**Kick-off: flat round stepper motor, 36 mm frame**

Our customer sells light filament extruders and tape feeders under its own brand and has its motors made under contract. Its present motors are too deep and heavy for a moving head. It wants a flat, two-phase stepper motor with 1.8° steps, 50,000 a year, at no more than 7 euros ex works.

**Performance.** 70 mN m holding torque with 0.3 A in both phases, and a loss of 2.8 W at rest. On the host's 24 V chopper it must reach 600 rpm, where 25 mN m is enough. Running life is 5,000 hours.

**Fit.** The host plate has a 16 mm locating hole, chamfered 0.8 mm, and clearance holes for two M3 screws 43.85 mm apart. The screws enter the motor from the plate's side. Behind the plate is a pocket 40 mm across, 55 mm along the line of the screws and 17 mm deep. Pinions take a 5 mm shaft, 4.5 mm over an 11 mm flat, ending 11.5 mm in front of the mounting face. Four leads leave through the pocket's open side, square to the line of the screws, for a four-way header of 2 mm pitch. Mass with leads: 70 g at most.

**Loads.** The pinion has a 5 mm radius and sits 6 mm in front of the mounting face. Under 450 g, shaft play may be 0.02 mm radially, gauged at the locating hole, and 0.08 mm axially. The leads must stand a 10 N pull.

**Surroundings.** Indoors, with paper and filament dust but no liquids. Air reaches 50 °C. The motor sits on an aluminium plate of at least 100 x 100 x 3 mm, and its case must stay below 80 °C.

**Maker.** A small-motor works. Its casting and moulding tools open in one straight line, without slides. Soldering is by hand, and every joint must be visible to the operator.

---

**What the pinion and the driver ask**

At a radius of 5 mm, 70 mN m is 0.07 / 0.005 = 14 N on the shaft, 6 mm in front of the mounting face. The play test adds 0.45 x 9.81 = 4.4 N in any direction. The hard part is 200 steps a turn and this torque from 0.3 A, in a pocket 17 mm deep.

**Why a toothed rotor**

A can-type motor with a magnet ring is cheapest. For 1.8° it needs 100 poles; even on a 30 mm rotor, about the most a 40 mm pocket allows, each is π x 30 / 100 = 0.94 mm wide. Across a gap of 0.2 mm about half of such a fine field is lost. Gearing a coarser motor adds depth and backlash.

I choose a hybrid motor. An axially magnetised ring lies between two 50-tooth steel cores set half a tooth apart, and four current states a tooth give 200 steps. The rotor is 18 mm across. Each core is six 0.5 mm sheets.

The magnet is neodymium, 16 x 7.1 x 1 mm. With a remanence of about 1.2 T, its 161 mm² give at most 190 µWb; ferrite at 0.4 T would give a third, and an 18 mm rotor has no room for three times the area. At 1.2 g, neodymium is affordable.

**Eight poles and 115 turns**

Eight poles give four coils to a phase. They stand 22.5° off the line of the ears, so screws and leads pass between coils. Each pole has six teeth at 7.1°, slightly finer than the rotor's 7.2°, to lessen cogging.

A coil has 115 turns of 0.14 mm wire, 0.16 mm over its enamel. They fill 115 x 0.0201 / (3.88 x 0.8) = 74% of their room, in five layers that stand 5 x 0.16 = 0.8 mm high. A mean turn of 27.9 mm makes 3.2 m and 3.6 ohm, so a phase has 14.3 ohm and the motor loses 2 x 0.3² x 14.3 = 2.6 W cold. Wire of 0.132 mm would leave more room, but its 16.1 ohm would lose 2.9 W even cold.

For 70 mN m, each pole must link 0.07 / (50 x 460 x 0.42) = 7.2 µWb of alternating magnet flux. I estimate 71 mN m, which leaves almost nothing in hand.

At 600 rpm the current alternates at 500 Hz. With an estimated 10 mH, a phase needs 9.4 V for inductance, 10.4 V for back-voltage and 4.3 V for resistance. That is √(14.7² + 9.4²) = 17 V, inside the 24 V supply.

**A bare stack between two caps**

A tube round the stator would fit the pocket, but it adds a third metal part and another fit between bearings and bore. Instead two caps grip the ground outside of the 34.8 mm stack with thin skirts, and 4.8 mm of stack stays bare and blackened.

Tie screws outside the stack would need a 2.2 mm hole and 1 mm of metal outside it on each side: 34.8 + 2 x (2.2 + 1) = 41.2 mm, too wide for the pocket square to the ear line. On the ear line their 4.1 mm countersinks would reach 17.4 + 1.1 + 2.05 = 20.55 mm from the axis and break into the M3 holes, which start at 20.4 mm. In between, both caps would need extra ears. So two M2 x 15 screws run through winding slots, 27 mm apart. At 0.15 N m each pulls about 250 N, or 121 MPa in its 2.07 mm² section. Each enters a lug in the rear cap by 2.4 mm.

The caps are die-cast aluminium A380. Milling them from bar would waste most of the metal and hardly suits 7 euros. Zinc casts as well, but the caps' estimated 12 g would become 30 g and the motor 78 g. Walls are drafted, and the lead notch opens to the rim, so both tools open straight. Turning is kept to the front cap's face and boss and to both caps' rims, seats and bearing pockets.

**Saving depth at the bearings**

The depth adds up as 1.5 mm front floor, 2.5 mm coil room, 7 mm stack, 3.1 mm for coils and connections, and 1.2 mm rear floor: 15.3 mm. The front bearing reaches into the locating boss. The rear bearing's hub enters the rotor, whose last three sheets are rings with a 13.6 mm bore. With solid sheets there, the bearing would move back 1.5 mm and the motor would be 16.8 mm deep.

Plain bushes are cheaper, but their running clearance would take most of the 0.02 mm of play before any wear. I use two shielded 5 x 10 x 4 mm ball bearings, 10.5 mm apart. The pinion load acts 7.5 mm ahead of the front one, which carries 14 x 18 / 10.5 = 24 N; the rear carries 10 N. With a rating of about 430 N, (430 / 24)³ million turns is over 100,000 hours at 600 rpm.

A wave washer behind the rear bearing presses the rotor forward with 6 N, more than the 4.4 N test. A shim picked in 0.05 mm steps takes up the scatter in depth.

**Keeping 0.045 mm of air**

The gap is 0.045 mm a side. I estimate that fits, bearing play, run-out and side load take 0.024 mm on average and 0.039 mm in the worst motor of 10,000, so I go no smaller.

The stack's bore and outside are ground in one holding, and the rotor's teeth are ground on its own journals. Each cap's seat and bearing pocket are bored in one chucking. The seat is 0.03 mm smaller than the stack. With limits of JS6 and js5 the grip is 0.016 to 0.044 mm, at most 0.044 / 34.77 x 71,000 = 90 MPa in the skirt.

**A shaft that doesn't bypass the magnet**

The shaft is stainless 303, which is non-magnetic and turns well. A magnetic 6 mm shaft could carry 28 mm² x 1.6 T = 45 of the magnet's 190 µWb straight past the air gap.

A 7 x 1.1 mm collar takes the press force of both cores, so the brittle magnet takes none. Flats on the two 6 mm seats stand 90° apart, which is 12.5 teeth, and this sets the half-tooth offset without a fixture at assembly.

**Sheets and mouldings**

Stator and rotor sheets are stamped from M400-50A and interlocked by half-sheared pegs, which avoids gluing stacks at this volume. No gap between teeth is narrower than 0.5 mm, the sheet's thickness, so punches keep their strength.

Two PA6 insulators line the slots from either end and carry the winding flanges. PA6 sleeves lead the tie screws past the coils, 0.2 mm from them. They go in after winding, as they would bar the needle.

**Joints in plain sight**

Soldering leads to 0.14 mm wire among the coils would hide the joints. Each phase end is instead wrapped on a terminal pin and soldered there before anything covers it. A 0.6 mm FR4 board drops over the four pins and takes the four leads, so its eight joints are soldered from its open side. A polyester film insulates the rear cap.

The leads lie in a trough on the rear insulator. A clip closes it, and the floor of the cap's notch presses the clip's rib 0.2 mm into them. They are then twisted and end in the plug.

**Order of assembly**

1. Grind and blacken the stack; add insulators and pins; wind; solder the wire ends to the pins; add sleeves, board and clip.
2. Press the front core on from the tip. Add the magnet and rear core from the tail with epoxy, grind the teeth, and press on the bearings.
3. Put film, shim and washer in the rear cap, then the rotor, not yet magnetic. Lower the stator over it.
4. Press on a front cap of the front bearing's size group, keyed to the front insulator. Drive both screws from the front.
5. Magnetise the closed motor and fit the plug.

Nothing pulls the rotor across its gap during assembly. In service the motor is replaced whole.

**Check against the brief**

- **Steps:** met, 50 x 4 = 200 a turn.
- **Holding torque:** to be tested; estimated 71 mN m. One more sheet in each core and two in the stack would still fit the pocket.
- **600 rpm:** to be tested; I expect about half the holding torque.
- **Loss:** missed with a warm winding, 2.6 W cold but about 3.3 W with the winding at 90 °C, against 2.8 W. Fewer turns would cost torque. The turns fill 74% of the room, so trial coils must be measured and shown to clear the sleeves. The buyer must say at which winding temperature the 2.8 W holds; if warm, a larger coil room for thicker wire has to be worked out, which the model doesn't have.
- **Life:** met for the bearings' fatigue by calculation, over 100,000 hours against 5,000. Their grease will give out first, and its life at 70 °C has yet to be calculated.
- **Pocket:** met. The body is 36.3 mm across at its widest rim, the lead outlet reaches 19.2 mm from the axis, the ears span 50.1 mm and the depth is 15.3 mm.
- **Host fit:** sizes of shaft, screws, plug and boss are met. The boss is turned to 0 / -0.027 mm, so it enters any hole of full 16 mm. The M3 threads are only 2 mm deep, four turns. The tightening torque that they bear in cast aluminium has to be worked out and given to the buyer; if it is too low, the ears must be thicker.
- **Mass:** met as drawn, 60 g against 70 g, with leads that end 54 mm from the axis. Longer ones add about 5 g a metre for all four, so the buyer must name the length.
- **Axial play:** met. At the lowest estimated preload, 3.8 N, the shaft moves (4.4 - 3.8) / 40 = 0.015 mm.
- **Radial play:** missed. With front bearings and their pockets taken as they come, an estimated 4% of a lot would fail. Both are therefore sorted into two sizes and paired, large with large, at the cost of a measuring step. With bearings up to 0.008 mm under size, this cuts the largest slack from 0.018 to 0.014 mm. How many motors still fail has to be worked out, so each motor must be gauged, and those that fail are scrapped. Out at the pinion the play is larger.
- **Case temperature:** to be tested. Warm, 3.3 W over 0.02 m² of plate at 8 W/m²K adds 21 K, so a little over 70 °C. The loosest skirts lose their grip near there, leaving the screws to hold the caps. At a friction of 0.1 their 2 x 250 N resists 50 N, against 24 N at the front bearing. The winding may reach 90 °C, so the PA6 needs an ageing test. On a plastic mount the host must halve the current at rest.
- **Lead pull and dust:** to be tested.
- **Maker's limits:** met. Castings and mouldings release in one line, and every joint is in sight as it is soldered.
- **Price:** not costed; this must be done against the 7 euros, at 50,000 a year, before release. Cast caps, interlocked sheets, the bare stack and two screws serve it.

design.py (build123d, millimetres) builds the pieces and their assembly, and ends with product, the parts list, where each made piece names the folder of its shop programs. Its other words: bodies: what moves as one, the first standing still; joins: how the copies of a body hold; joints: a tree, each at 0 in the pose drawn; flexible: thin and springy; cables: drawn only; order: each copy with the way it comes from, and how far; show: about six seconds of the product at work; stands: false if it is held, hung or bolted down; mounted: what a wall, door or bench holds; in_place: wound, tied or threaded where it sits; yearly: how many are made in a year; spec: the ratings, loads, sizes and flows of such a product; drives: what moves each axis; tools: tool points with their payload; tolerances: datums, sizes and fits that matter, by piece. Part 1 of 2:

FILE: design.py
"""Flat round hybrid stepper motor: 36 mm frame, two phases, 1.8 degree steps, 70 mN m at 0.3 A."""
from functools import cache
from math import atan2, cos, degrees, hypot, radians, sin, tan

from build123d import *


# Depths run back from the mounting face. Each piece is built about its own z axis, with +y toward the leads.
BODY_D, BODY_LENGTH = 36, 15.3
AXIS_HEIGHT = 18.2
OVERRUN = 20  # how far a cut runs out past the metal

# Laminations
SHEET = 0.5
STACK_D = 34.8
STACK_FRONT, STACK_SHEETS = 4, 14  # two sheets lie under the front cap's skirt
STACK_LENGTH = STACK_SHEETS * SHEET
STACK_REAR = STACK_FRONT + STACK_LENGTH
MARK_D, MARK_DEPTH, MARK_ANGLE = 1.2, 0.4, 111  # groove that shows which way round the stack lies
POLES = 8
POLE_ANGLES = [112.5 + k * 360 / POLES for k in range(POLES)]  # screws and leads pass between poles
NECK, SHOE_BACK, YOKE_FLAT = 3.4, 10, 15.4
SLOT_CORNER_R, YOKE_CORNER_R = 0.5, 8
ROTOR_D, AIR_GAP = 18, 0.045
BORE_D = ROTOR_D + 2 * AIR_GAP
BORE_LEAD_IN = 0.25  # at the stack's rear end, which goes over the rotor first
ROTOR_TEETH, POLE_TEETH, POLE_TOOTH_PITCH = 50, 6, 7.1  # 200 steps a turn; the pole's finer pitch lessens cogging
TOOTH, TOOTH_DEPTH, GAP_ROOT, GAP_R = 0.45, 0.4, 0.5, 0.15  # the teeth taper to their tips; no root or gap is narrower than the sheet is thick
PEG_HEIGHT = 0.25  # half-sheared pegs lock each sheet to the next
STATOR_PEG_D, STATOR_PEG_R, STATOR_PEGS = 0.9, 15.9, 4
ROTOR_PEG_D, ROTOR_PEG_R, ROTOR_PEGS = 0.8, 7.65, 5  # ten teeth from peg to peg, so teeth always lie on teeth
CORE_SHEETS, RING_SHEETS, RECESS_D = 6, 3, 13.6  # the rear bearing hub reaches into the rotor

# Rotor: each core is pressed from its own end of the shaft, onto its own flatted seat, up to the collar between them
CORE_SEAT_D, CORE_FLAT = 6, 2.6  # the flat is measured from the axis
CORE_TIGHT = 0.02  # the bore is shaved in the die to +0.01 / 0
CORE_BORE, CORE_MOUTH_D, DRILL_POINT = CORE_SEAT_D - CORE_TIGHT, 6.4, 118
REAR_FLAT_TURN = -90  # twelve and a half teeth from the front flat: this sets the cores half a tooth apart
COLLAR_D, COLLAR_T = 7, 1.1  # it takes the press force, and leaves the magnet two glue lines
MAGNET_D, MAGNET_BORE, MAGNET_T = 16, 7.1, 1
MIDDLE = STACK_FRONT + STACK_LENGTH / 2
COLLAR_FRONT, COLLAR_REAR = MIDDLE - COLLAR_T / 2, MIDDLE + COLLAR_T / 2

# Shaft and bearings
SHAFT_D, SHAFT_OUT = 5, 11.5
OVER_FLAT, FLAT_LENGTH, TIP_CHAMFER = 4.5, 11, 0.6
SHAFT_LENGTH, TAIL_CHAMFER = 25.8, 0.3
JOURNAL_D = SHAFT_D + 0.004  # k5, ground; the output end is h6
SHAFT_TURN = -7.2
BEARING_D, BEARING_W, BEARING_EDGE = 10, 4, 0.15  # MR105ZZ, 5 x 10 x 4
INNER_RING_D, SHIELD_BORE, SHIELD_D, SHIELD_SUNK = 6.1, 6.3, 8.8, 0.2
BEARING_GAP = 0.5  # the cores' seats run on by this much, and their ends are the bearings' shoulders
FRONT_BEARING = STACK_FRONT - BEARING_GAP - BEARING_W
REAR_BEARING = STACK_REAR - RING_SHEETS * SHEET + BEARING_GAP
CORE_SEAT = (SHAFT_OUT + FRONT_BEARING + BEARING_W, SHAFT_OUT + REAR_BEARING)  # from the tip
COLLAR = (SHAFT_OUT + COLLAR_FRONT, SHAFT_OUT + COLLAR_REAR)
FLAT_RUN_OUT = 0.1  # the flats end short of the collar, inside the cores' eased mouths
CORE_FLATS = ((CORE_SEAT[0], COLLAR[0] - FLAT_RUN_OUT), (COLLAR[1] + FLAT_RUN_OUT, CORE_SEAT[1]))
WAVE_D, WAVE_BORE, WAVE_T, WAVES = 9.8, 7.2, 0.15, 3
WAVE_FITTED, WAVE_FREE = 0.25, 0.4  # 6 N of preload in the closed motor
SHIM_T = 0.25  # picked for each motor in steps of 0.05

# Both caps
OUTER_DRAFT = 1.5
INNER_DRAFT, CAST_R = 5, 0.8
ROOM_D, HUB_D = 33.1, 12.4  # at the stack's shoulder and at the hub's top
SEAT_D = STACK_D - 0.03
POCKET_D = BEARING_D + 0.005  # a close slip fit, within H7
LEAD_IN, SEAT_LEAD_IN = 0.3, 0.1
LIP_HOLE = 7
TIE_PITCH = 27
TIE_D, TIE_THREAD = 2, 0.4  # M2
TIE_PLACES = [(side * TIE_PITCH / 2, 0) for side in (-1, 1)]

# Front cap: the mounting face of round NEMA 14 motors, a 16 mm boss and two M3 holes 43.85 apart
FRONT_LENGTH = 5
FRONT_FLOOR, FRONT_HUB = 1.5, 3.5
BOSS_D, BOSS_HEIGHT, BOSS_CHAMFER, LIP_CHAMFER = 16, 1.5, 0.3, 0.15
STEP_D, STEP_HEIGHT, STEP_R = 16.8, 0.25, 0.2
MOUNT_PITCH, MOUNT_D, MOUNT_THREAD = 43.85, 3, 0.5
MOUNT_PLACES = [(side * MOUNT_PITCH / 2, 0) for side in (-1, 1)]
EAR_SPAN, EAR_R, EAR_T, EAR_FLANK, EAR_ROOT_R = 50, 3.5, 2, 25, 2
RELIEF_D, RELIEF_HALF, RELIEF_FLARE, RELIEF_R = 35.9, 6.3, 7, 0.8  # behind the ears the wall is drafted the other way
TIE_SINK_D = 4.1
TIE_HOLE = 2.4
PAD_D, PAD_TOP, PAD_DRAFT = 4.4, 1.9, 15
KEY_WIDTH, KEY_START, KEY_TOP = 2, 15.2, 3.2  # clocks the cap in the front insulator's fork before the skirt grips

# Rear cap, from its back face
REAR_D, REAR_LENGTH, REAR_EDGE_R = 35.9, 5.5, 0.6
REAR_FLOOR, LUG_D, LUG_TOP, LUG_EDGE_R, LUG_SINK_D = 1.2, 4, 2.6, 0.3, 2.3  # the lugs end just short of the coil heads
REAR_SHOULDER = BODY_LENGTH - STACK_REAR
REAR_HUB = 5.1
REAR_LIP = BODY_LENGTH - REAR_BEARING - BEARING_W - WAVE_FITTED - SHIM_T
NOTCH_WIDTH, NOTCH_FLOOR, NOTCH_DRAFT = 6.9, 1.45, 4

# Tie screws, tightened to 0.15 N m for 250 N each
TIE_LENGTH = 15
HEAD_D, HEAD_EDGE, HEAD_SUNK = 3.5, 0.2, 0.1
CROSS_SPAN, CROSS_ARM, CROSS_DEPTH = 2.3, 0.6, 1.1
HEAD_TURNS = (-10, 32)

# Insulators, from the stack's face
WALL, LINER_PLAY, LINER_WALL, LINER_LENGTH, LINER_DRAFT = 0.6, 0.1, 0.66, 3.3, 0.5
LINER = LINER_PLAY + LINER_WALL
PLATE_D, PLATE_BORE = 32.5, 18.8
GATE_FLAT = PLATE_D / 2 - 0.3  # keeps the gate's stub clear of the cap
FLANGE_TOP, INNER_FLANGE_HALF, OUTER_FLANGE_HALF, WINDING_R = 1.9, 3, 3.4, 0.5
FORK_GAP, FORK_WIDTH = 2.4, 5.8  # for the front cap's key
TROUGH_INSIDE, TROUGH_END, TROUGH_EAR, TROUGH_EDGE_R, RIDGE_R = 4, 19, 0.5, 0.4, 0.2
TROUGH_WIDTH = TROUGH_INSIDE + 2 * WALL
RIDGE_START = 16.2

# Lead clip: the floor of the cap's notch presses its rib into the leads
CLIP_WIDTH, CLIP_END, CLIP_FOOT = 6.6, 18.7, 0.2
CLIP_START, CLIP_LEAD_IN, CLIP_TIGHT = 16.5, 0.15, 0.08  # its legs grip the trough until the cap is on
CLIP_LEG = TROUGH_END - WALL - CLIP_START
CLIP_ROOF = FLANGE_TOP + 0.15  # clear of the trough's walls, so that the cap always seats on the stack
CLIP_TOP = REAR_SHOULDER - NOTCH_FLOOR
RIB_AT, RIB_WIDTH, RIB_LENGTH, RIB_R, LEAD_PINCH = 16.9, 0.8, 3.8, 0.25, 0.2

# Screw sleeves, from the top of the rear cap's lugs; they go in after winding, as they would bar the needle
SLEEVE_D, SLEEVE_BORE, SLEEVE_LENGTH, FUNNEL_D, FUNNEL_DEPTH, SLEEVE_EDGE = 3.4, 2.1, 10.4, 2.5, 0.5, 0.1
HOOD_PLAY, HOOD_DEPTH, HOOD_CONE, HOOD_END = 0.05, 0.9, 1.2, 1.2  # the hood covers the lug toward the coils
TONGUE_WIDTH, TONGUE_LENGTH = 1.11, 3.8  # a push fit in the slot's mouth, which keys the stack to the lugs
HEEL_WIDTH, HEEL_LENGTH, HEEL_TOP = 1.6, 2.4, 0.9  # stops on the rear insulator

# Coils: 115 turns of 0.14 mm wire, 0.16 over its enamel, in five layers; four coils make a phase of about 10 mH at 1 kHz
# On a plastic mount or in free air the host halves the current at rest, to keep the case under 80 C.
PHASE_VOLTS, PHASE_OHMS = 4.3, 14.3
WIRE_D, COIL_BUILD = 0.14, 0.8
PHASES = {"A": (7, 5, 3, 1), "B": (6, 4, 2, 0)}  # the poles of each phase, wound one way and the other in turn
COIL_START, COIL_END = SHOE_BACK + LINER, YOKE_FLAT - LINER
COIL_INSIDE = (NECK + 2 * LINER, STACK_LENGTH + 2 * WALL)

# Terminal pins: the winder wraps each end of a phase round one, and the board drops over all four
PIN_D, PIN_LENGTH, PIN_CHAMFER, PIN_DEPTH = 0.6, 4, 0.15, 1.8
BARB_D, BARB_AT, BARB_LENGTH = 0.68, 0.5, 0.4  # holds the pin in its boss
PIN_R, PIN_PITCH, PIN_BOSS_D = 14.85, 2, 1.6
PIN_SLOTS = {"1": 45, "2": 135}  # starts and finishes of the phases

# Connection board and its insulating film; all eight joints are soldered from the board's open side
BOARD_T, BOARD_INNER, BOARD_OUTER, BOARD_SPAN, BOARD_CORNER_R = 0.6, 10.4, 16, 110, 0.8
PIN_HOLE, LEAD_HOLE = 0.8, 0.6
LEAD_HOLES = {"A1": (1.5, 14.6), "A2": (0.65, 13), "B1": (-0.65, 13), "B2": (-1.5, 14.6)}
FILM_D, FILM_BORE, FILM_T, FILM_NOTCH = 30.8, 15.4, 0.125, 5

# Leads: 28 AWG in cross-linked polyethylene for 125 C, twisted, to a JST PHR-4 plug of 2 mm pitch
LEAD_D, LEAD_PITCH = 0.9, 1
STRAND_D, STRAND_BEND = 0.38, 1.2  # the stripped end
TWIST_START, TWIST_R, TWIST_LAY, TWIST_PHASES = 25, 0.75, 14, (-120, -210, -30, 60)
LEADS = {"A1": "#00a890", "A2": "#262c38", "B1": "#d8323c", "B2": "#2a62d0"}  # green, black, red, blue
LEAD_PLACES = [(1.5 - k) * LEAD_PITCH for k in range(len(LEADS))]
LEAD_DEPTH = STACK_REAR + WALL + LEAD_D / 2
PLUG_AT = 54  # from the axis; leads are cut to the customer's length
PLUG_BODY, PLUG_FLANGE, PLUG_KEY, PLUG_PITCH = (8.6, 3.4, 6.85), (9.8, 4.5, 1), (0.8, 1.1, 5.8), 2
CRIMP_ROOM, PIN_ROOM = (1.4, 1.8, 2), (0.8, 0.8, 3)

ON_FLOOR, HANGING = (Align.CENTER, Align.CENTER, Align.MIN), (Align.CENTER, Align.CENTER, Align.MAX)


def polar(r, angle):
    return r * cos(radians(angle)), r * sin(radians(angle))


def turned(x, y, angle):
    return polar(hypot(x, y), degrees(atan2(y, x)) + angle)


def slope(angle):
    return tan(radians(angle))


def rounded(corners):
    """A sketch from corners (x, y) or (x, y, radius)."""
    with BuildSketch(mode=Mode.PRIVATE) as sketch:
        with BuildLine():
            Polyline([c[:2] for c in corners], close=True)
        make_face()
        for x, y, radius in (c for c in corners if len(c) == 3):
            fillet(sketch.vertices().sort_by_distance((x, y, 0))[0], radius)
    return sketch.sketch


def section(corners):
    """Half of an axial section, from corners (r, z) or (r, z, radius)."""
    return Plane.XZ * rounded(corners)


# ---------------------------------------------------------------- caps
def room_section(floor, hub, shoulder):
    """The cast room for the coil ends, between bearing hub and wall."""
    lean, top = slope(INNER_DRAFT), shoulder + FRONT_LENGTH
    return section([(0, hub), (HUB_D / 2, hub), (HUB_D / 2 + (hub - floor) * lean, floor, CAST_R),
                    (ROOM_D / 2 - (shoulder - floor) * lean, floor, CAST_R), (ROOM_D / 2 + (top - shoulder) * lean, top), (0, top)])


def pocket_section(lip, hub):
    """Shaft hole and bearing pocket."""
    return section([(0, -OVERRUN), (LIP_HOLE / 2, -OVERRUN), (LIP_HOLE / 2, lip), (POCKET_D / 2, lip),
                    (POCKET_D / 2, hub - LEAD_IN), (POCKET_D / 2 + LEAD_IN, hub), (0, hub)])


def seat_section(shoulder, rim):
    """The seat that centres a cap on the stack."""
    return section([(HUB_D, shoulder), (SEAT_D / 2, shoulder), (SEAT_D / 2, rim - LEAD_IN), (SEAT_D / 2 + SEAT_LEAD_IN, rim), (HUB_D, rim)])


def lug(d, floor, top, lean):
    """A boss on a cap's floor for the tie screw at +x, run into the wall; d is at its top."""
    foot = d + 2 * (top - floor) * slope(lean)
    with BuildPart(mode=Mode.PRIVATE) as boss:
        with BuildSketch(Plane.XY.offset(floor)):
            with Locations((TIE_PITCH / 2, 0)):
                Circle(foot / 2)
                Rectangle((STACK_D - TIE_PITCH) / 2 - LEAD_IN, foot, align=(Align.MIN, Align.CENTER))
        extrude(amount=top - floor, taper=lean)
        fillet(boss.edges().group_by(Axis.Z)[-1], LUG_EDGE_R)
    return boss.part


def flange_outline():
    tip = EAR_SPAN / 2 - EAR_R
    x, y = polar(EAR_R, 90 - EAR_FLANK)
    with BuildSketch(mode=Mode.PRIVATE) as outline:
        with BuildLine():
            Polyline((tip + x, y), (0, y + (tip + x) * slope(EAR_FLANK)), (-tip - x, y))
            mirror(about=Plane.XZ)
            for side in (-1, 1):
                ThreePointArc((side * (tip + x), y), (side * EAR_SPAN / 2, 0), (side * (tip + x), -y))
        make_face()
        Circle(BODY_D / 2)
        fillet([v for v in outline.vertices() if abs(hypot(v.X, v.Y) - BODY_D / 2) < 1e-4], EAR_ROOT_R)
    return outline.sketch


def ear_relief():
    """The room behind the ears, outside the wall."""
    wide = RELIEF_HALF + OVERRUN * slope(RELIEF_FLARE)
    with BuildPart(mode=Mode.PRIVATE) as relief:
        window = rounded([(-RELIEF_HALF, EAR_T, RELIEF_R), (RELIEF_HALF, EAR_T, RELIEF_R), (wide, EAR_T + OVERRUN), (-wide, EAR_T + OVERRUN)])
        extrude(Plane.YZ * window, amount=EAR_SPAN, both=True)
        with Locations((0, 0, EAR_T)):
            Cone(RELIEF_D / 2, RELIEF_D / 2 - OVERRUN * slope(OUTER_DRAFT), OVERRUN, rotation=(0, 0, 90), align=ON_FLOOR, mode=Mode.SUBTRACT)
    return relief.part


def front_cup(stock=0):
    """The eared cup as cast, with stock on its face and rim."""
    with BuildPart(mode=Mode.PRIVATE) as cup:
        extrude(Pos(0, 0, -stock) * flange_outline(), amount=FRONT_LENGTH + 2 * stock, dir=(0, 0, 1))
        draft(cup.faces().filter_by(Axis.Z, reverse=True), Plane.XY, -OUTER_DRAFT)
        add(ear_relief(), mode=Mode.SUBTRACT)
        revolve(room_section(FRONT_FLOOR, FRONT_HUB, STACK_FRONT), Axis.Z, mode=Mode.SUBTRACT)
        with PolarLocations(0, 2):  # pads under the countersinks
            add(lug(PAD_D, FRONT_FLOOR, PAD_TOP, PAD_DRAFT))
        with BuildSketch(Plane.XY.offset(FRONT_FLOOR)):  # key
            lean = (KEY_TOP - FRONT_FLOOR) * slope(INNER_DRAFT)
            with Locations((0, KEY_START - lean)):
                Rectangle(KEY_WIDTH + 2 * lean, STACK_D / 2 - KEY_START, align=(Align.CENTER, Align.MIN))
        extrude(amount=KEY_TOP - FRONT_FLOOR, taper=INNER_DRAFT)
    return cup.part


def make_front_cap():
    with BuildPart() as cap:
        add(front_cup())
        revolve(section([(0, 0), (STEP_D / 2, 0), (STEP_D / 2, -STEP_HEIGHT), (BOSS_D / 2, -STEP_HEIGHT, STEP_R), (BOSS_D / 2, BOSS_CHAMFER - BOSS_HEIGHT),
                         (BOSS_D / 2 - BOSS_CHAMFER, -BOSS_HEIGHT), (0, -BOSS_HEIGHT)]), Axis.Z)
        fillet([e for e in cap.edges().filter_by(GeomType.CIRCLE).filter_by_position(Axis.Z, 0, 0) if abs(e.radius - STEP_D / 2) < 1e-4], STEP_R)
        revolve(pocket_section(FRONT_BEARING, FRONT_HUB), Axis.Z, mode=Mode.SUBTRACT)
        chamfer(cap.edges().group_by(Axis.Z)[0].sort_by(SortBy.RADIUS)[0], LIP_CHAMFER)
        revolve(seat_section(STACK_FRONT, FRONT_LENGTH), Axis.Z, mode=Mode.SUBTRACT)
        with Locations(Plane.XY.reverse()):
            with Locations(TIE_PLACES):
                CounterSinkHole(TIE_HOLE / 2, TIE_SINK_D / 2, depth=PAD_TOP, counter_sink_angle=90)
            with Locations(MOUNT_PLACES):
                Hole(MOUNT_D / 2, depth=EAR_T)
    return cap.part


def lead_notch():
    wide = NOTCH_WIDTH / 2 + OVERRUN * slope(NOTCH_DRAFT)
    window = section([(-NOTCH_WIDTH / 2, NOTCH_FLOOR), (NOTCH_WIDTH / 2, NOTCH_FLOOR), (wide, NOTCH_FLOOR + OVERRUN), (-wide, NOTCH_FLOOR + OVERRUN)])
    with BuildPart(mode=Mode.PRIVATE) as notch:
        extrude(Pos(0, HUB_D, 0) * window, amount=BODY_D, dir=(0, 1, 0))
    return notch.part


def rear_cup(stock=0):
    """The cup as cast, with stock on its rim."""
    rim = REAR_LENGTH + stock
    with BuildPart(mode=Mode.PRIVATE) as cup:
        revolve(section([(0, 0), (REAR_D / 2, 0, REAR_EDGE_R), (REAR_D / 2 + rim * slope(OUTER_DRAFT), rim), (0, rim)]), Axis.Z)
        revolve(room_section(REAR_FLOOR, REAR_HUB, REAR_SHOULDER), Axis.Z, mode=Mode.SUBTRACT)
        with PolarLocations(0, 2):
            add(lug(LUG_D, REAR_FLOOR, LUG_TOP, INNER_DRAFT))
        add(lead_notch(), mode=Mode.SUBTRACT)
    return cup.part


def make_rear_cap():
    with BuildPart() as cap:
        add(rear_cup())
        revolve(pocket_section(REAR_LIP, REAR_HUB), Axis.Z, mode=Mode.SUBTRACT)
        revolve(seat_section(REAR_SHOULDER, REAR_LENGTH), Axis.Z, mode=Mode.SUBTRACT)
        with Locations([(*place, LUG_TOP) for place in TIE_PLACES]):
            CounterSinkHole(TIE_D / 2, LUG_SINK_D / 2, depth=LUG_TOP, counter_sink_angle=90)
    return cap.part


# ---------------------------------------------------------------- laminations
def tooth_gap(angle, pitch, tips, way):
    """The corners of the gap between two teeth whose tips lie at that radius; way is 1 in a bore, -1 on a rotor."""
    mouth, root, past = (radians(pitch) * tips - TOOTH) / 2, tips + way * TOOTH_DEPTH, tips - way * TOOTH_DEPTH
    flare = 2 * mouth - GAP_ROOT / 2  # the flanks run on as far past the tips as the gap is deep
    return [turned(past, -flare, angle), (*turned(root, -GAP_ROOT / 2, angle), GAP_R), (*turned(root, GAP_ROOT / 2, angle), GAP_R), turned(past, flare, angle)]


def pole_gaps(angle):
    return [tooth_gap(angle + (k + 1 - POLE_TEETH / 2) * POLE_TOOTH_PITCH, POLE_TOOTH_PITCH, BORE_D / 2, 1) for k in range(POLE_TEETH - 1)]


def rotor_gaps():
    """The teeth lie evenly about the bore's flat, so it doesn't matter which way up a core goes on."""
    pitch = 360 / ROTOR_TEETH
    return [tooth_gap(k * pitch, pitch, ROTOR_D / 2, -1) for k in range(ROTOR_TEETH)]


def slot_corners(inset=0):
    """The winding slot about +x, between two poles; inset moves its sides in."""
    half = 180 / POLES
    tip = (POLE_TEETH - 1) / 2 * POLE_TOOTH_PITCH + degrees(TOOTH / BORE_D)
    mouth = turned(*polar(BORE_D / 2, tip), -half)
    corner = [SLOT_CORNER_R - inset] if inset < SLOT_CORNER_R else []
    back, neck, flat = SHOE_BACK + inset, NECK / 2 + inset, YOKE_FLAT - inset
    side = [(PLATE_BORE / 2 - 2 * LINER, mouth[1]), (back / cos(radians(half)) + mouth[1] * slope(half), mouth[1]), (*turned(back, neck, -half), *corner), (*turned(flat, neck, -half), *corner)]
    return side + [(flat / cos(radians(half)), 0, YOKE_CORNER_R - inset)] + [(x, -y, *r) for x, y, *r in side[::-1]]


STATOR_PEG_PLACES = [polar(STATOR_PEG_R, a) for a in POLE_ANGLES[1::POLES // STATOR_PEGS]]
ROTOR_PEG_PLACES = [polar(ROTOR_PEG_R, 90 + k * 360 / ROTOR_PEGS) for k in range(ROTOR_PEGS)]
MARK_PLACE = polar(STACK_D / 2 + MARK_D / 2 - MARK_DEPTH, MARK_ANGLE)


@cache
def stator_outline():
    with BuildSketch(mode=Mode.PRIVATE) as outline:
        Circle(STACK_D / 2)
        Circle(BORE_D / 2, mode=Mode.SUBTRACT)
        with PolarLocations(0, POLES):
            add(rounded(slot_corners()), mode=Mode.SUBTRACT)
        with PolarLocations(0, POLES, POLE_ANGLES[0]):
            add([rounded(gap) for gap in pole_gaps(0)], mode=Mode.SUBTRACT)
        with Locations(MARK_PLACE):
            Circle(MARK_D / 2, mode=Mode.SUBTRACT)
    return outline.sketch


@cache
def rotor_outline(recessed=False):
    with BuildSketch(mode=Mode.PRIVATE) as outline:
        Circle(ROTOR_D / 2)
        Circle((RECESS_D if recessed else CORE_BORE) / 2, mode=Mode.SUBTRACT)
        if not recessed:
            with Locations((0, CORE_FLAT - CORE_TIGHT / 2)):
                Rectangle(CORE_BORE, CORE_FLAT, align=(Align.CENTER, Align.MIN))
        with PolarLocations(0, ROTOR_TEETH):
            add(rounded(rotor_gaps()[0]), mode=Mode.SUBTRACT)
    return outline.sketch


def lamination(outline, places, peg_d, last=False):
    """A sheet with pegs above and pits below; the last of a stack has holes instead."""
    with BuildPart() as sheet:
        extrude(outline, amount=SHEET, dir=(0, 0, 1))
        with Locations(places):
            Hole(peg_d / 2, depth=SHEET if last else PEG_HEIGHT)
        if not last:
            with BuildSketch(Plane.XY.offset(SHEET)):
                with Locations(places):
                    Circle(peg_d / 2)
            extrude(amount=PEG_HEIGHT)
    return sheet.part


def make_stator_lamination():
    return lamination(stator_outline(), STATOR_PEG_PLACES, STATOR_PEG_D)


def bore_mouth():
    """Corners (r, z) of the lead-in on the last stator sheet."""
    return [(BORE_D / 2, SHEET - LEAD_IN), (BORE_D / 2 + BORE_LEAD_IN, SHEET)]


def make_stator_end_lamination():
    with BuildPart() as sheet:
        add(lamination(stator_outline(), STATOR_PEG_PLACES, STATOR_PEG_D, last=True))
        revolve(section([(0, SHEET - LEAD_IN), *bore_mouth(), (0, SHEET)]), Axis.Z, mode=Mode.SUBTRACT)
    return sheet.part


def make_rotor_lamination():
    return lamination(rotor_outline(), ROTOR_PEG_PLACES, ROTOR_PEG_D)


def make_rotor_end_lamination():
    """It leads onto the seat and lies against the collar; a drill's point eases the mouth of its bore."""
    with BuildPart() as sheet:
        add(lamination(rotor_outline(), ROTOR_PEG_PLACES, ROTOR_PEG_D, last=True))
        with Locations((0, 0, SHEET)):
            Cone(0, CORE_MOUTH_D / 2, CORE_MOUTH_D / 2 / slope(DRILL_POINT / 2), align=HANGING, mode=Mode.SUBTRACT)
    return sheet.part


def make_rotor_ring_lamination():
    return lamination(rotor_outline(recessed=True), ROTOR_PEG_PLACES, ROTOR_PEG_D)


# ---------------------------------------------------------------- rotor
def shaft_profile():
    """Corners (r, z) from the tip: output end, front journal, front seat, collar, rear seat, rear journal."""
    (front, rear), journal, seat = CORE_SEAT, JOURNAL_D / 2, CORE_SEAT_D / 2
    return [(SHAFT_D / 2, 0), (SHAFT_D / 2, FLAT_LENGTH), (journal, FLAT_LENGTH + BEARING_EDGE), (journal, front),
            (seat - SEAT_LEAD_IN, front), (seat, front + LEAD_IN), (seat, COLLAR[0]), (COLLAR_D / 2, COLLAR[0]),
            (COLLAR_D / 2, COLLAR[1]), (seat, COLLAR[1]), (seat, rear - LEAD_IN), (seat - SEAT_LEAD_IN, rear), (journal, rear), (journal, SHAFT_LENGTH)]


def make_shaft():
    flats = [(0, OVER_FLAT - SHAFT_D / 2, 0, FLAT_LENGTH), (0, CORE_FLAT, *CORE_FLATS[0]), (REAR_FLAT_TURN, CORE_FLAT, *CORE_FLATS[1])]
    with BuildPart() as shaft:
        revolve(section([(0, 0), *shaft_profile(), (0, SHAFT_LENGTH)]), Axis.Z)
        chamfer(shaft.edges().sort_by(Axis.Z)[0], TIP_CHAMFER)
        chamfer(shaft.edges().sort_by(Axis.Z)[-1], TAIL_CHAMFER)
        for turn, height, start, end in flats:
            with Locations(Rot(0, 0, turn) * Pos(0, height, start)):
                Box(SHAFT_D, SHAFT_D, end - start, align=(Align.CENTER, Align.MIN, Align.MIN), mode=Mode.SUBTRACT)
    return shaft.part


def ring(outside, bore, thickness):
    with BuildPart() as part:
        with BuildSketch():
            Circle(outside / 2)
            Circle(bore / 2, mode=Mode.SUBTRACT)
        extrude(amount=thickness)
    return part.part


def make_magnet():
    return ring(MAGNET_D, MAGNET_BORE, MAGNET_T)


def make_shim():
    return ring(WAVE_D, WAVE_BORE, SHIM_T)


def make_bearing_inner_ring():
    with BuildPart() as inner:
        add(ring(INNER_RING_D, SHAFT_D, BEARING_W))
        chamfer(inner.edges().filter_by(GeomType.CIRCLE).group_by(SortBy.RADIUS)[0], BEARING_EDGE)
    return inner.part


def make_bearing_outer_ring():
    # Balls, cage and shields are drawn as one with this ring
    with BuildPart() as outer:
        add(ring(BEARING_D, SHIELD_BORE, BEARING_W))
        chamfer(outer.edges().filter_by(GeomType.CIRCLE).group_by(SortBy.RADIUS)[-1], BEARING_EDGE)
        with Locations((0, 0, 0), (0, 0, BEARING_W)):
            Hole(SHIELD_D / 2, depth=SHIELD_SUNK)
    return outer.part


def make_wave_washer():
    """Drawn at its free height about the middle of the gap that it presses in."""
    rise = (WAVE_FREE - WAVE_T) / 2
    rims = [Edge.make_spline([Vector(*polar(d / 2, a), rise * cos(radians(WAVES * a)) - WAVE_T / 2) for a in range(0, 360, 10)], periodic=True, parameters=list(range(37)))
            for d in (WAVE_BORE, WAVE_D)]
    with BuildPart() as washer:
        add(Solid.extrude(Face.make_surface_from_curves(*rims), (0, 0, WAVE_T)))
    return washer.part


# ---------------------------------------------------------------- winding
def make_coil():
    """The room that the turns fill; its axis is the pole's."""
    with BuildPart() as coil:
        with BuildSketch():
            RectangleRounded(COIL_INSIDE[0] + 2 * COIL_BUILD, COIL_INSIDE[1] + 2 * COIL_BUILD, WINDING_R + COIL_BUILD)
            RectangleRounded(*COIL_INSIDE, WINDING_R, mode=Mode.SUBTRACT)
        extrude(amount=COIL_END - COIL_START)
    return coil.part


def on_pole(angle, depth):
    """A coil's place: its axis along the pole, its middle at that depth."""
    return Rot(0, 0, angle) * Plane.YZ.offset(COIL_START).location * Pos(0, depth, 0)


@cache
def insulator():
    """An end plate with a liner in each slot, and two flanges on each pole to hold the winding."""
    window = rounded(slot_corners(LINER))
    with BuildPart(mode=Mode.PRIVATE) as half:
        with BuildSketch():
            Circle(PLATE_D / 2)
            Circle(PLATE_BORE / 2, mode=Mode.SUBTRACT)
            with PolarLocations(0, POLES):
                add(window, mode=Mode.SUBTRACT)
            with Locations((0, -GATE_FLAT)):  # flat for the gate
                Rectangle(PLATE_D, OVERRUN, align=(Align.CENTER, Align.MAX), mode=Mode.SUBTRACT)
        extrude(amount=WALL)
        with BuildSketch():
            with PolarLocations(0, POLES):
                add(rounded(slot_corners(LINER_PLAY)))
                add(window, mode=Mode.SUBTRACT)
            RegularPolygon(SHOE_BACK + LINER_PLAY, POLES, major_radius=False, mode=Mode.SUBTRACT)
        extrude(amount=-LINER_LENGTH, taper=LINER_DRAFT)
        with BuildSketch(Plane.XY.offset(WALL)):
            with PolarLocations(COIL_START, POLES, POLE_ANGLES[0]):
                Rectangle(LINER_WALL, 2 * INNER_FLANGE_HALF, align=(Align.MAX, Align.CENTER))
            with PolarLocations(COIL_END, POLES, POLE_ANGLES[0]):
                Rectangle(LINER_WALL, 2 * OUTER_FLANGE_HALF, align=(Align.MIN, Align.CENTER))
        extrude(amount=FLANGE_TOP - WALL)
        with Locations([on_pole(a, -STACK_LENGTH / 2) for a in POLE_ANGLES]):  # rounds the edges that the wire turns over
            add(make_coil(), mode=Mode.SUBTRACT)
    return half.part


def make_front_insulator():
    """With a fork for the front cap's key."""
    with BuildPart() as half:
        add(insulator())
        with BuildSketch(Plane.XY.offset(WALL)):
            with Locations((0, KEY_START)):
                Rectangle(FORK_WIDTH, LINER_WALL, align=(Align.CENTER, Align.MIN))
                Rectangle(FORK_GAP, PLATE_D, mode=Mode.SUBTRACT)
        extrude(amount=FLANGE_TOP - WALL)
        chamfer([e for e in half.edges().filter_by(Axis.Y).group_by(Axis.Z)[-1] if abs(e.center().X) < FORK_GAP], LEAD_IN)
    return half.part


PIN_PLACES = {phase + end: turned(PIN_R, side * PIN_PITCH / 2, slot) for phase, side in zip(PHASES, (1, -1)) for end, slot in PIN_SLOTS.items()}


def make_rear_insulator():
    """With the trough for the leads, and two bosses for the terminal pins."""
    side, ear = TROUGH_WIDTH / 2, TROUGH_WIDTH / 2 + TROUGH_EAR
    edge = [(side, YOKE_FLAT - WALL / 2), (side, TROUGH_END - WALL), (ear, TROUGH_END - WALL), (ear, TROUGH_END, TROUGH_EDGE_R)]
    with BuildPart() as half:
        add(insulator())
        with BuildSketch():  # trough, with two ears that keep the clip from being pulled out
            add(rounded(edge + [(-x, *rest) for x, *rest in edge[::-1]]))
            add(rounded(slot_corners(LINER)), rotation=90, mode=Mode.SUBTRACT)
        extrude(amount=FLANGE_TOP)
        with BuildSketch(Plane.XY.offset(WALL)):  # way for the leads
            with Locations((0, TROUGH_END)):
                Rectangle(TROUGH_INSIDE, TROUGH_END - COIL_START, align=(Align.CENTER, Align.MAX))
        extrude(amount=FLANGE_TOP, mode=Mode.SUBTRACT)
        with BuildSketch(Plane.XZ.offset(-RIDGE_START)):  # ridges that keep the leads side by side
            with Locations((0, WALL)):
                with GridLocations(LEAD_PITCH, 0, len(LEADS) - 1, 1):
                    Circle(RIDGE_R)
        extrude(amount=RIDGE_START - TROUGH_END)
        with BuildSketch(Plane.XY.offset(WALL)):  # bosses, at the back of two slots
            with Locations([Rot(0, 0, slot) * Pos(PIN_R, 0) for slot in PIN_SLOTS.values()]):
                SlotCenterToCenter(PIN_PITCH, PIN_BOSS_D, rotation=90)
        extrude(amount=-PIN_DEPTH - WALL)
        with Locations([(*place, WALL) for place in PIN_PLACES.values()]):
            Hole(PIN_D / 2, depth=PIN_DEPTH)
    return half.part


def make_terminal_pin():
    with BuildPart() as pin:
        Cylinder(PIN_D / 2, PIN_LENGTH, align=ON_FLOOR)
        chamfer(pin.edges().filter_by(GeomType.CIRCLE), PIN_CHAMFER)
        with Locations((0, 0, BARB_AT)):
            Cone(PIN_D / 2, BARB_D / 2, BARB_LENGTH, align=ON_FLOOR)
    return pin.part


def make_lead_clip():
    """Built from the stack's face, like the trough that it closes."""
    with BuildPart() as clip:
        with BuildSketch(Plane.XY.offset(CLIP_ROOF)):
            with Locations((0, CLIP_START)):
                Rectangle(CLIP_WIDTH, CLIP_END - CLIP_START, align=(Align.CENTER, Align.MIN))
        extrude(amount=CLIP_TOP - CLIP_ROOF)
        fillet(clip.edges().filter_by(Axis.Z).group_by(Axis.Y)[-1], CLIP_END - TROUGH_END + WALL)
        with BuildSketch(Plane.XY.offset(CLIP_ROOF)):  # legs
            with Locations((0, CLIP_START)):
                Rectangle(CLIP_WIDTH, CLIP_LEG, align=(Align.CENTER, Align.MIN))
                Rectangle(TROUGH_WIDTH - CLIP_TIGHT, TROUGH_END, mode=Mode.SUBTRACT)
        extrude(amount=CLIP_FOOT - CLIP_ROOF)
        chamfer(clip.edges().filter_by(Axis.Y).group_by(Axis.Z)[0].sort_by(Axis.X)[1:3], CLIP_LEAD_IN)
        with BuildSketch(Plane.XY.offset(CLIP_ROOF)):  # rib
            with Locations((0, RIB_AT)):
                Rectangle(RIB_LENGTH, RIB_WIDTH)
        extrude(amount=WALL + LEAD_D - LEAD_PINCH - CLIP_ROOF)
        fillet(clip.edges(Select.LAST).filter_by(Axis.X).group_by(Axis.Z)[0], RIB_R)
    return clip.part


def make_screw_sleeve():
    """Leads a tie screw between two coils to its thread, and hoods the lug; +x is outward and z runs forward."""
    inside, throat = LUG_D / 2 + HOOD_PLAY, SLEEVE_LENGTH - FUNNEL_DEPTH
    mouth, outside = inside + HOOD_DEPTH * slope(INNER_DRAFT), inside + WALL
    with BuildPart() as sleeve:
        revolve(section([(0, 0), (inside, 0), (mouth, -HOOD_DEPTH), (outside, -HOOD_DEPTH), (outside, 0), (SLEEVE_D / 2 - HOOD_PLAY, HOOD_CONE), (0, HOOD_CONE)]), Axis.Z)
        split(bisect_by=Plane.YZ.offset(HOOD_END), keep=Keep.BOTTOM)
        with BuildSketch():  # the hood opens toward the wall, as the lug runs into it
            Rectangle(LUG_D, 2 * mouth, align=(Align.MIN, Align.CENTER))
        extrude(amount=-HOOD_DEPTH, mode=Mode.SUBTRACT)
        with BuildSketch():  # tube and tongue
            Circle(SLEEVE_D / 2)
            Rectangle(TONGUE_LENGTH, TONGUE_WIDTH, align=(Align.MAX, Align.CENTER))
        extrude(amount=SLEEVE_LENGTH, taper=LINER_DRAFT)
        chamfer(sleeve.edges().group_by(Axis.Z)[-1], SLEEVE_EDGE)
        Box(HEEL_LENGTH, HEEL_WIDTH, HEEL_TOP, align=(Align.MIN, Align.CENTER, Align.MIN))
        Cone(SLEEVE_BORE / 2 + throat * slope(LINER_DRAFT), SLEEVE_BORE / 2, throat, align=ON_FLOOR, mode=Mode.SUBTRACT)
        with Locations((0, 0, SLEEVE_LENGTH)):
            Cone(SLEEVE_BORE / 2, FUNNEL_D / 2, FUNNEL_DEPTH, align=HANGING, mode=Mode.SUBTRACT)
    return sleeve.part


def board_outline():
    with BuildSketch(mode=Mode.PRIVATE) as outline:
        Circle(BOARD_OUTER)
        Circle(BOARD_INNER, mode=Mode.SUBTRACT)
        add(rounded([(0, 0), polar(BODY_D, 90 - BOARD_SPAN / 2), polar(BODY_D, 90 + BOARD_SPAN / 2)]), mode=Mode.INTERSECT)
        fillet(outline.vertices(), BOARD_CORNER_R)
    return outline.sketch


def make_connection_board():
    with BuildPart() as board:
        extrude(board_outline(), amount=BOARD_T, dir=(0, 0, 1))
        with Locations(list(PIN_PLACES.values())):
            Hole(PIN_HOLE / 2)
        with Locations(list(LEAD_HOLES.values())):
            Hole(LEAD_HOLE / 2)
    return board.part


def make_insulating_film():
    with BuildPart() as film:
        with BuildSketch():
            Circle(FILM_D / 2)
            Circle(FILM_BORE / 2, mode=Mode.SUBTRACT)
            with PolarLocations(TIE_PITCH / 2 + FILM_NOTCH / 2, 2):
                SlotCenterToCenter(FILM_NOTCH, FILM_NOTCH, mode=Mode.SUBTRACT)
        extrude(amount=FILM_T)
    return film.part


# ---------------------------------------------------------------- screws and plug
TIE_HEAD = HEAD_EDGE + (HEAD_D - TIE_D) / 2


def make_tie_screw():
    with BuildPart() as screw:
        revolve(section([(0, 0), (HEAD_D / 2, 0), (HEAD_D / 2, -HEAD_EDGE), (TIE_D / 2, -TIE_HEAD), (TIE_D / 2, TIE_THREAD / 2 - TIE_LENGTH),
                         (TIE_D / 2 - TIE_THREAD / 2, -TIE_LENGTH), (0, -TIE_LENGTH)]), Axis.Z)
        wing = section([(-CROSS_SPAN / 2, 0), (-CROSS_ARM / 2, -CROSS_DEPTH), (CROSS_ARM / 2, -CROSS_DEPTH), (CROSS_SPAN / 2, 0)])
        for angle in (0, 90):
            extrude(Rot(0, 0, angle) * wing, amount=CROSS_ARM / 2, both=True, mode=Mode.SUBTRACT)
        Cone(CROSS_ARM / 4, CROSS_ARM, CROSS_DEPTH, align=HANGING, mode=Mode.SUBTRACT)
    return screw.part


def make_plug():
    """JST PHR-4: the leads enter at z = 0; a flange to pull by, and two key ribs."""
    # Its four crimp contacts are left undrawn
    with BuildPart() as plug:
        Box(*PLUG_BODY, align=ON_FLOOR)
        chamfer(plug.edges().group_by(Axis.Z)[-1], LEAD_IN)
        Box(*PLUG_FLANGE, align=ON_FLOOR)
        with Locations([(side * PLUG_PITCH, PLUG_BODY[1] / 2) for side in (-1, 1)]):
            Box(*PLUG_KEY, align=ON_FLOOR)
        with GridLocations(PLUG_PITCH, 0, len(LEADS), 1):
            Box(*CRIMP_ROOM, align=ON_FLOOR, mode=Mode.SUBTRACT)
            with Locations((0, 0, PLUG_BODY[2])):
                Box(*PIN_ROOM, align=HANGING, mode=Mode.SUBTRACT)
    return plug.part


# ---------------------------------------------------------------- places
MOTOR = Plane((0, 0, AXIS_HEIGHT), x_dir=(-1, 0, 0), z_dir=(0, 1, 0)).location
OVER = Rot(0, 180, 0)


def at(depth):
    return MOTOR * Pos(0, 0, depth)


def on_shaft(depth):
    return at(depth) * Rot(0, 0, SHAFT_TURN)


def spot(x, y, depth):
    return [-x, depth, AXIS_HEIGHT + y]


def run(points):
    return [["stator", spot(*p)] for p in points]


def strands(pad):
    """A lead's stripped end, turned up through its hole in the board."""
    x, y = LEAD_HOLES[pad]
    bend = [polar(STRAND_BEND, a) for a in (270, 240, 210, 180)]
    return run([(x, y + STRAND_BEND + back, LEAD_DEPTH + STRAND_BEND + up) for back, up in bend] + [(x, y, STACK_REAR + FLANGE_TOP + BOARD_T)])


def lead(k, pad):
    """Lead k from the left: from under the board through the trough, twisted with the others, into the plug."""
    def twisted(y):
        return polar(TWIST_R, TWIST_PHASES[k] - 360 * (y - TWIST_START) / TWIST_LAY)

    x, gather = LEAD_PLACES[k], (TROUGH_END + TWIST_START) / 2
    across, deep = twisted(gather)
    path = [(LEAD_HOLES[pad][0], LEAD_HOLES[pad][1] + STRAND_BEND, LEAD_DEPTH)]
    path += [(x, y, LEAD_DEPTH) for y in (RIDGE_START, CLIP_START + CLIP_LEG / 2, CLIP_START + CLIP_LEG, TROUGH_END)]
    path.append(((x + across) / 2, gather, LEAD_DEPTH + deep))
    path += [(twisted(y)[0], y, LEAD_DEPTH + twisted(y)[1]) for y in range(TWIST_START, PLUG_AT - 5, 2)]
    return run(path + [(x / LEAD_PITCH * PLUG_PITCH, PLUG_AT + y, LEAD_DEPTH) for y in (0, CRIMP_ROOM[2])])


COIL_SIDE = COIL_INSIDE[0] / 2 + COIL_BUILD + WIRE_D / 2
POLE_STEP = 360 / POLES


def crossover(phase, k):
    """The wire from coil k of a phase to the next, round the outside of the front insulator's flanges."""
    side = 1 if (k % 2 == 0) == (phase == "B") else -1
    slot = POLE_ANGLES[PHASES[phase][k]] + side * POLE_STEP / 2
    depth = STACK_FRONT - WALL - 1.1 * WIRE_D * (1 + 2 * k + (phase == "A"))

    middle, reach = COIL_END + LINER_WALL / 2, (LINER_WALL + 3 * WIRE_D) / 2

    def round_flange(pole, way, angles):
        return [(*turned(middle + polar(reach, a)[0], way * (OUTER_FLANGE_HALF + polar(reach, a)[1]), pole), depth) for a in angles]

    def leaving(slot, onward):
        """Out of a coil, through the gap at that slot, and along the back of the flange on the onward side."""
        pole, passed = slot - side * POLE_STEP / 2, slot + onward * POLE_STEP / 2
        path = [(*turned(middle - reach, side * (COIL_SIDE + aside), pole), depth + down) for aside, down in ((0, 2.5), (0.1, 1), (0.6, 0.25))]
        path += round_flange(pole, side, (180, 135, 90, 45) if pole == passed else (180, 150))
        return path + [(*turned(middle + reach, -onward * share * OUTER_FLANGE_HALF, passed), depth) for share in (1, 0.85, 0.6, 0, -0.6, -1)]

    return run(leaving(slot, -1) + leaving(slot - 2 * POLE_STEP, 1)[::-1])


def winding_end(pad, pole):
    """The wire from the first or last coil of a phase, up its slot and twice round its pin."""
    (x, y), slot = PIN_PLACES[pad], PIN_SLOTS[pad[1]]
    side = 1 if (slot - POLE_ANGLES[pole]) % 360 < 180 else -1
    foot = STACK_REAR + WALL + 2 * WIRE_D
    path = [(*turned(PIN_R - back, side * COIL_SIDE, POLE_ANGLES[pole]), foot - down) for back, down in ((2.2, 2.5), (2, 1), (1.4, 0.1))]
    for k in range(13):
        across, along = polar(PIN_D / 2 + WIRE_D, POLE_ANGLES[pole] + side * 60 * k)
        path.append((x + across, y + along, foot + k * WIRE_D / 4))
    return run(path)

if __name__ == "__main__":
    stator_sheet, rotor_sheet, rotor_end, rotor_ring = make_stator_lamination(), make_rotor_lamination(), make_rotor_end_lamination(), make_rotor_ring_lamination()
    coil, inner_ring, outer_ring, tie_screw = make_coil(), make_bearing_inner_ring(), make_bearing_outer_ring(), make_tie_screw()
    pin, sleeve, rear_turn = make_terminal_pin(), make_screw_sleeve(), Rot(0, 0, REAR_FLAT_TURN) * OVER
    assembly = Compound(children=[
        at(0) * make_front_cap(),  # Front cap-1
        at(BODY_LENGTH) * OVER * make_rear_cap(),  # Rear cap-1
        *[at(STACK_FRONT + k * SHEET) * stator_sheet for k in range(STACK_SHEETS - 1)],  # Stator lamination
        at(STACK_REAR - SHEET) * make_stator_end_lamination(),  # Stator end lamination-1
        at(STACK_FRONT) * OVER * make_front_insulator(),  # Front insulator-1
        at(STACK_REAR) * make_rear_insulator(),  # Rear insulator-1
        *[MOTOR * on_pole(a, MIDDLE) * coil for a in POLE_ANGLES],  # Coil
        at(STACK_REAR + FLANGE_TOP) * make_connection_board(),  # Connection board-1
        *[at(STACK_REAR + WALL - PIN_DEPTH) * Pos(*place) * pin for place in PIN_PLACES.values()],  # Terminal pin
        *[at(BODY_LENGTH - LUG_TOP) * Rot(0, 0, a) * Pos(-TIE_PITCH / 2, 0) * OVER * sleeve for a in (0, 180)],  # Screw sleeve
        at(STACK_REAR) * make_lead_clip(),  # Lead clip-1
        at(BODY_LENGTH - REAR_FLOOR) * OVER * make_insulating_film(),  # Insulating film-1
        on_shaft(-SHAFT_OUT) * make_shaft(),  # Shaft-1
        *[on_shaft(COLLAR_FRONT - k * SHEET) * rotor_sheet for k in range(CORE_SHEETS, 1, -1)],  # Rotor lamination
        on_shaft(COLLAR_FRONT - SHEET) * rotor_end,  # Rotor end lamination-1
        on_shaft(MIDDLE - MAGNET_T / 2) * make_magnet(),  # Magnet-1
        *[on_shaft(COLLAR_REAR + (CORE_SHEETS - k) * SHEET) * rear_turn * rotor_ring for k in range(RING_SHEETS)],  # Rotor ring lamination
        *[on_shaft(COLLAR_REAR + k * SHEET) * rear_turn * rotor_sheet for k in range(CORE_SHEETS - RING_SHEETS, 1, -1)],  # Rotor lamination
        on_shaft(COLLAR_REAR + SHEET) * rear_turn * rotor_end,  # Rotor end lamination-2
        *[on_shaft(depth) * inner_ring for depth in (FRONT_BEARING, REAR_BEARING)],  # Bearing inner ring
        *[at(depth) * outer_ring for depth in (FRONT_BEARING, REAR_BEARING)],  # Bearing outer ring
        at(REAR_BEARING + BEARING_W + WAVE_FITTED / 2) * make_wave_washer(),  # Wave washer-1
        at(BODY_LENGTH - REAR_LIP - SHIM_T) * make_shim(),  # Shim-1
        *[at(HEAD_SUNK) * Pos(*place) * OVER * Rot(0, 0, turn) * tie_screw for place, turn in zip(TIE_PLACES, HEAD_TURNS)],  # Tie screw
        Pos(*spot(0, PLUG_AT, LEAD_DEPTH)) * make_plug(),  # Plug-1
    ])


def copies(name, first, last):
    return [f"{name}-{k}" for k in range(first, last + 1)]


def stacked(names, way):
    return [{"put": [names[0]]}] + [{"put": [name], "from": way, "travel": 3} for name in names[1:]]


FORWARD, BACK = [0, -1, 0], [0, 1, 0]
STATOR_SHEETS = copies("Stator lamination", 1, STACK_SHEETS - 1) + ["Stator end lamination-1"]
FRONT_CORE = copies("Rotor lamination", 1, CORE_SHEETS - 1) + ["Rotor end lamination-1"]
REAR_CORE = copies("Rotor ring lamination", 1, RING_SHEETS) + copies("Rotor lamination", CORE_SHEETS, 2 * CORE_SHEETS - RING_SHEETS - 2) + ["Rotor end lamination-2"]
COILS, PINS = copies("Coil", 1, POLES), copies("Terminal pin", 1, len(PIN_PLACES))
BEARING = "ball bearing MR105ZZ 5x10x4, clearance MC4"
STEEL = "electrical steel M400-50A"


def cap_limits(shoulder, lip, *more):
    """The seat and the bearing pocket, which centre the rotor in the bore."""
    seat = [0, -SEAT_D / 2, shoulder + LEAD_IN]
    return {"datums": [seat], "features": [{"at": seat, "size": "JS6"}, {"at": [0, -POCKET_D / 2, lip + BEARING_W / 2], "size": [-0.005, 0.005], "position": 0.02}, *more]}


BOSS_LIMITS = {"at": [0, -BOSS_D / 2, -BOSS_HEIGHT / 2], "size": [-0.027, 0]}  # h8, for the host's locating hole


STACK_OUTSIDE = [0, -STACK_D / 2, SHEET / 4]
STATOR_LIMITS = {"features": [{"at": STACK_OUTSIDE, "size": "js5"},
                              {"at": [*polar(BORE_D / 2, POLE_ANGLES[0] + POLE_TOOTH_PITCH / 2), SHEET / 4], "size": "JS5", "position": 0.008}]}
ROTOR_LIMITS = {"features": [{"at": [0, ROTOR_D / 2, SHEET / 4], "size": "js5"}]}
SHAFT_LIMITS = {"features": [*[{"at": [0, -JOURNAL_D / 2, SHAFT_OUT + depth + BEARING_W / 2], "size": [-0.003, 0.002]} for depth in (FRONT_BEARING, REAR_BEARING)],
                             *[{"at": [0, -CORE_SEAT_D / 2, sum(ends) / 2], "size": "h5"} for ends in CORE_FLATS]]}

product = {
    "name": "Flat round hybrid stepper motor, 36 mm",
    "yearly": 50000,
    "pieces": {
        "Front cap": {"folder": "front_cap", "material": "aluminium A380", "finish": "aluminium",
                      "threads": [{"male": False, "d": MOUNT_D, "pitch": MOUNT_THREAD, "from": [x, y, 0], "to": [x, y, EAR_T]} for x, y in MOUNT_PLACES]},
        "Rear cap": {"folder": "rear_cap", "material": "aluminium A380", "finish": "aluminium",
                     "threads": [{"male": False, "d": TIE_D, "pitch": TIE_THREAD, "from": [x, y, LUG_TOP], "to": [x, y, 0]} for x, y in TIE_PLACES]},
        # The sheets leave their dies as interlocked stacks and are never machined loose; each sheet's plan lists the passes over its whole stack
        "Stator lamination": {"folder": "stator_lamination", "material": STEEL, "finish": "blackened steel"},
        "Stator end lamination": {"folder": "stator_end_lamination", "material": STEEL, "finish": "blackened steel"},
        "Rotor lamination": {"folder": "rotor_lamination", "material": STEEL, "finish": "steel"},
        "Rotor end lamination": {"folder": "rotor_end_lamination", "material": STEEL, "finish": "steel"},
        "Rotor ring lamination": {"folder": "rotor_ring_lamination", "material": STEEL, "finish": "steel"},
        "Shaft": {"folder": "shaft", "material": "stainless steel 303", "finish": "stainless steel"},
        "Front insulator": {"folder": "front_insulator", "material": "PA6", "finish": "#e4e2dc plastic"},
        "Rear insulator": {"folder": "rear_insulator", "material": "PA6", "finish": "#e4e2dc plastic"},
        "Screw sleeve": {"folder": "screw_sleeve", "material": "PA6", "finish": "#e4e2dc plastic"},
        "Lead clip": {"folder": "lead_clip", "material": "PA6", "finish": "#e4e2dc plastic"},
        "Connection board": {"folder": "connection_board", "material": "FR4", "finish": "green plastic"},
        "Insulating film": {"folder": "insulating_film", "material": "PET", "finish": "white plastic"},
        # Only the wire is bought: it is needle wound on the insulated poles, and each coil is drawn as the room that its turns fill
        "Coil": {"bought": "enamelled copper wire 0.14 mm, class B: 3.2 m wound on the pole to 115 turns, 1.1 V 0.3 A, 3.6 ohm", "material": "copper", "finish": "copper", "grams": 0.45},
        "Terminal pin": {"bought": "barbed bobbin terminal pin 0.6x4, tinned phosphor bronze", "material": "phosphor bronze", "finish": "tin", "grams": 0.01},
        "Magnet": {"bought": "NdFeB ring magnet N35SH 16x7.1x1, axial grain, supplied unmagnetised", "material": "neodymium", "finish": "nickel", "grams": 1.2},
        "Bearing inner ring": {"bought": BEARING, "material": "bearing steel 100Cr6", "finish": "steel", "grams": 0.3},
        "Bearing outer ring": {"bought": BEARING, "material": "bearing steel 100Cr6", "finish": "steel", "grams": 0.95},
        "Wave washer": {"bought": "wave spring washer 7.2x9.8x0.15, three waves, free height 0.4", "material": "spring steel", "finish": "blackened steel", "flexible": True, "grams": 0.04},
        "Shim": {"bought": "bearing shim ring 7.2x9.8x0.25, from a range of 0.05 to 0.8", "material": "steel", "finish": "steel", "grams": 0.07},
        "Tie screw": {"bought": "countersunk cross-recess screw M2x15, class 8.8, small head, with thread-locking patch", "material": "steel", "finish": "zinc steel", "grams": 0.3,
                      "threads": [{"male": True, "d": TIE_D, "pitch": TIE_THREAD, "from": [0, 0, -TIE_HEAD], "to": [0, 0, -TIE_LENGTH]}]},
        "Plug": {"bought": "JST PHR-4 plug with crimp contacts, 2 A 100 V", "material": "PA66", "finish": "white plastic", "grams": 0.3},
    },
    # The sizes that set the air gap, the tight fits and the fit in the host; those of the sheets hold for the built stack and rotor
    "tolerances": {
        "Front cap": cap_limits(STACK_FRONT, FRONT_BEARING, BOSS_LIMITS), "Rear cap": cap_limits(REAR_SHOULDER, REAR_LIP),
        "Stator lamination": STATOR_LIMITS, "Stator end lamination": STATOR_LIMITS,
        "Rotor lamination": ROTOR_LIMITS, "Rotor end lamination": ROTOR_LIMITS, "Rotor ring lamination": ROTOR_LIMITS,
        "Shaft": SHAFT_LIMITS,
    },
    "bodies": {
        "stator": ["Front cap-1"],
        "rotor": ["Shaft-1", "Magnet-1", *FRONT_CORE, *REAR_CORE, *copies("Bearing inner ring", 1, 2)],
    },
    "joins": [
        *[[a, b, "crimp"] for stack in (STATOR_SHEETS, FRONT_CORE, REAR_CORE) for a, b in zip(stack, stack[1:])],
        *[["Shaft-1", name, "press"] for name in FRONT_CORE + REAR_CORE[RING_SHEETS:] + copies("Bearing inner ring", 1, 2)],
        # Bonded to the magnet from both sides, the cores are captive on the collar; the same heat-cured epoxy bonds them to their seats
        *[["Magnet-1", name, "glue"] for name in copies("Rotor end lamination", 1, 2)],
        *[[name, half, "tie"] for name in COILS for half in ("Front insulator-1", "Rear insulator-1")],
        *[["Rear insulator-1", name, "press"] for name in PINS],
        *[["Connection board-1", name, "solder"] for name in PINS],
        ["Front cap-1", STATOR_SHEETS[0], "press"],
        ["Rear cap-1", STATOR_SHEETS[-1], "press"],
        ["Insulating film-1", "Rear cap-1", "glue"],
    ],
    "joints": [{"name": "shaft", "type": "hinge", "on": "stator", "moves": "rotor", "at": spot(0, 0, 0), "axis": FORWARD}],
    # Direct drive by all the sheets, of which one pair is named. The rating is the holding torque with 0.3 A in both phases; at 600 rpm on 24 V about half is left
    "drives": [{"joint": "shaft", "by": ["Stator lamination-3", "Rotor lamination-3"], "rated": 0.07, "peak": 0.07, "speed": 3600, "brake": False}],
    "tools": [{"on": "Shaft-1", "at": spot(0, 0, FLAT_LENGTH / 2 - SHAFT_OUT), "payload_kg": 0.45}],
    # Supply: two H-bridges of the host's chopper, on 12 to 24 V, each limited to 0.3 A (4.3 V across a phase at rest); the leads bear 1 A.
    # Phase A: plug 1, green lead, board, pin A1, coils 8, 6, 4, 2, pin A2, board, black lead, plug 2.
    # Phase B: plug 3, red lead, board, pin B1, coils 7, 5, 3, 1, pin B2, board, blue lead, plug 4.
    # The motor has no brake, encoder or sensor; the host stops it by opening the bridges.
    "cables": [
        *[{"d": LEAD_D, "finish": f"{colour} plastic", "through": lead(k, pad)} for k, (pad, colour) in enumerate(LEADS.items())],
        *[{"d": STRAND_D, "finish": "tin", "through": strands(pad)} for pad in LEADS],
        *[{"d": WIRE_D, "finish": "copper", "through": winding_end(phase + end, pole)} for phase, poles in PHASES.items() for end, pole in (("1", poles[0]), ("2", poles[-1]))],
        *[{"d": WIRE_D, "finish": "copper", "through": crossover(phase, k)} for phase, poles in PHASES.items() for k in range(len(poles) - 1)],
    ],
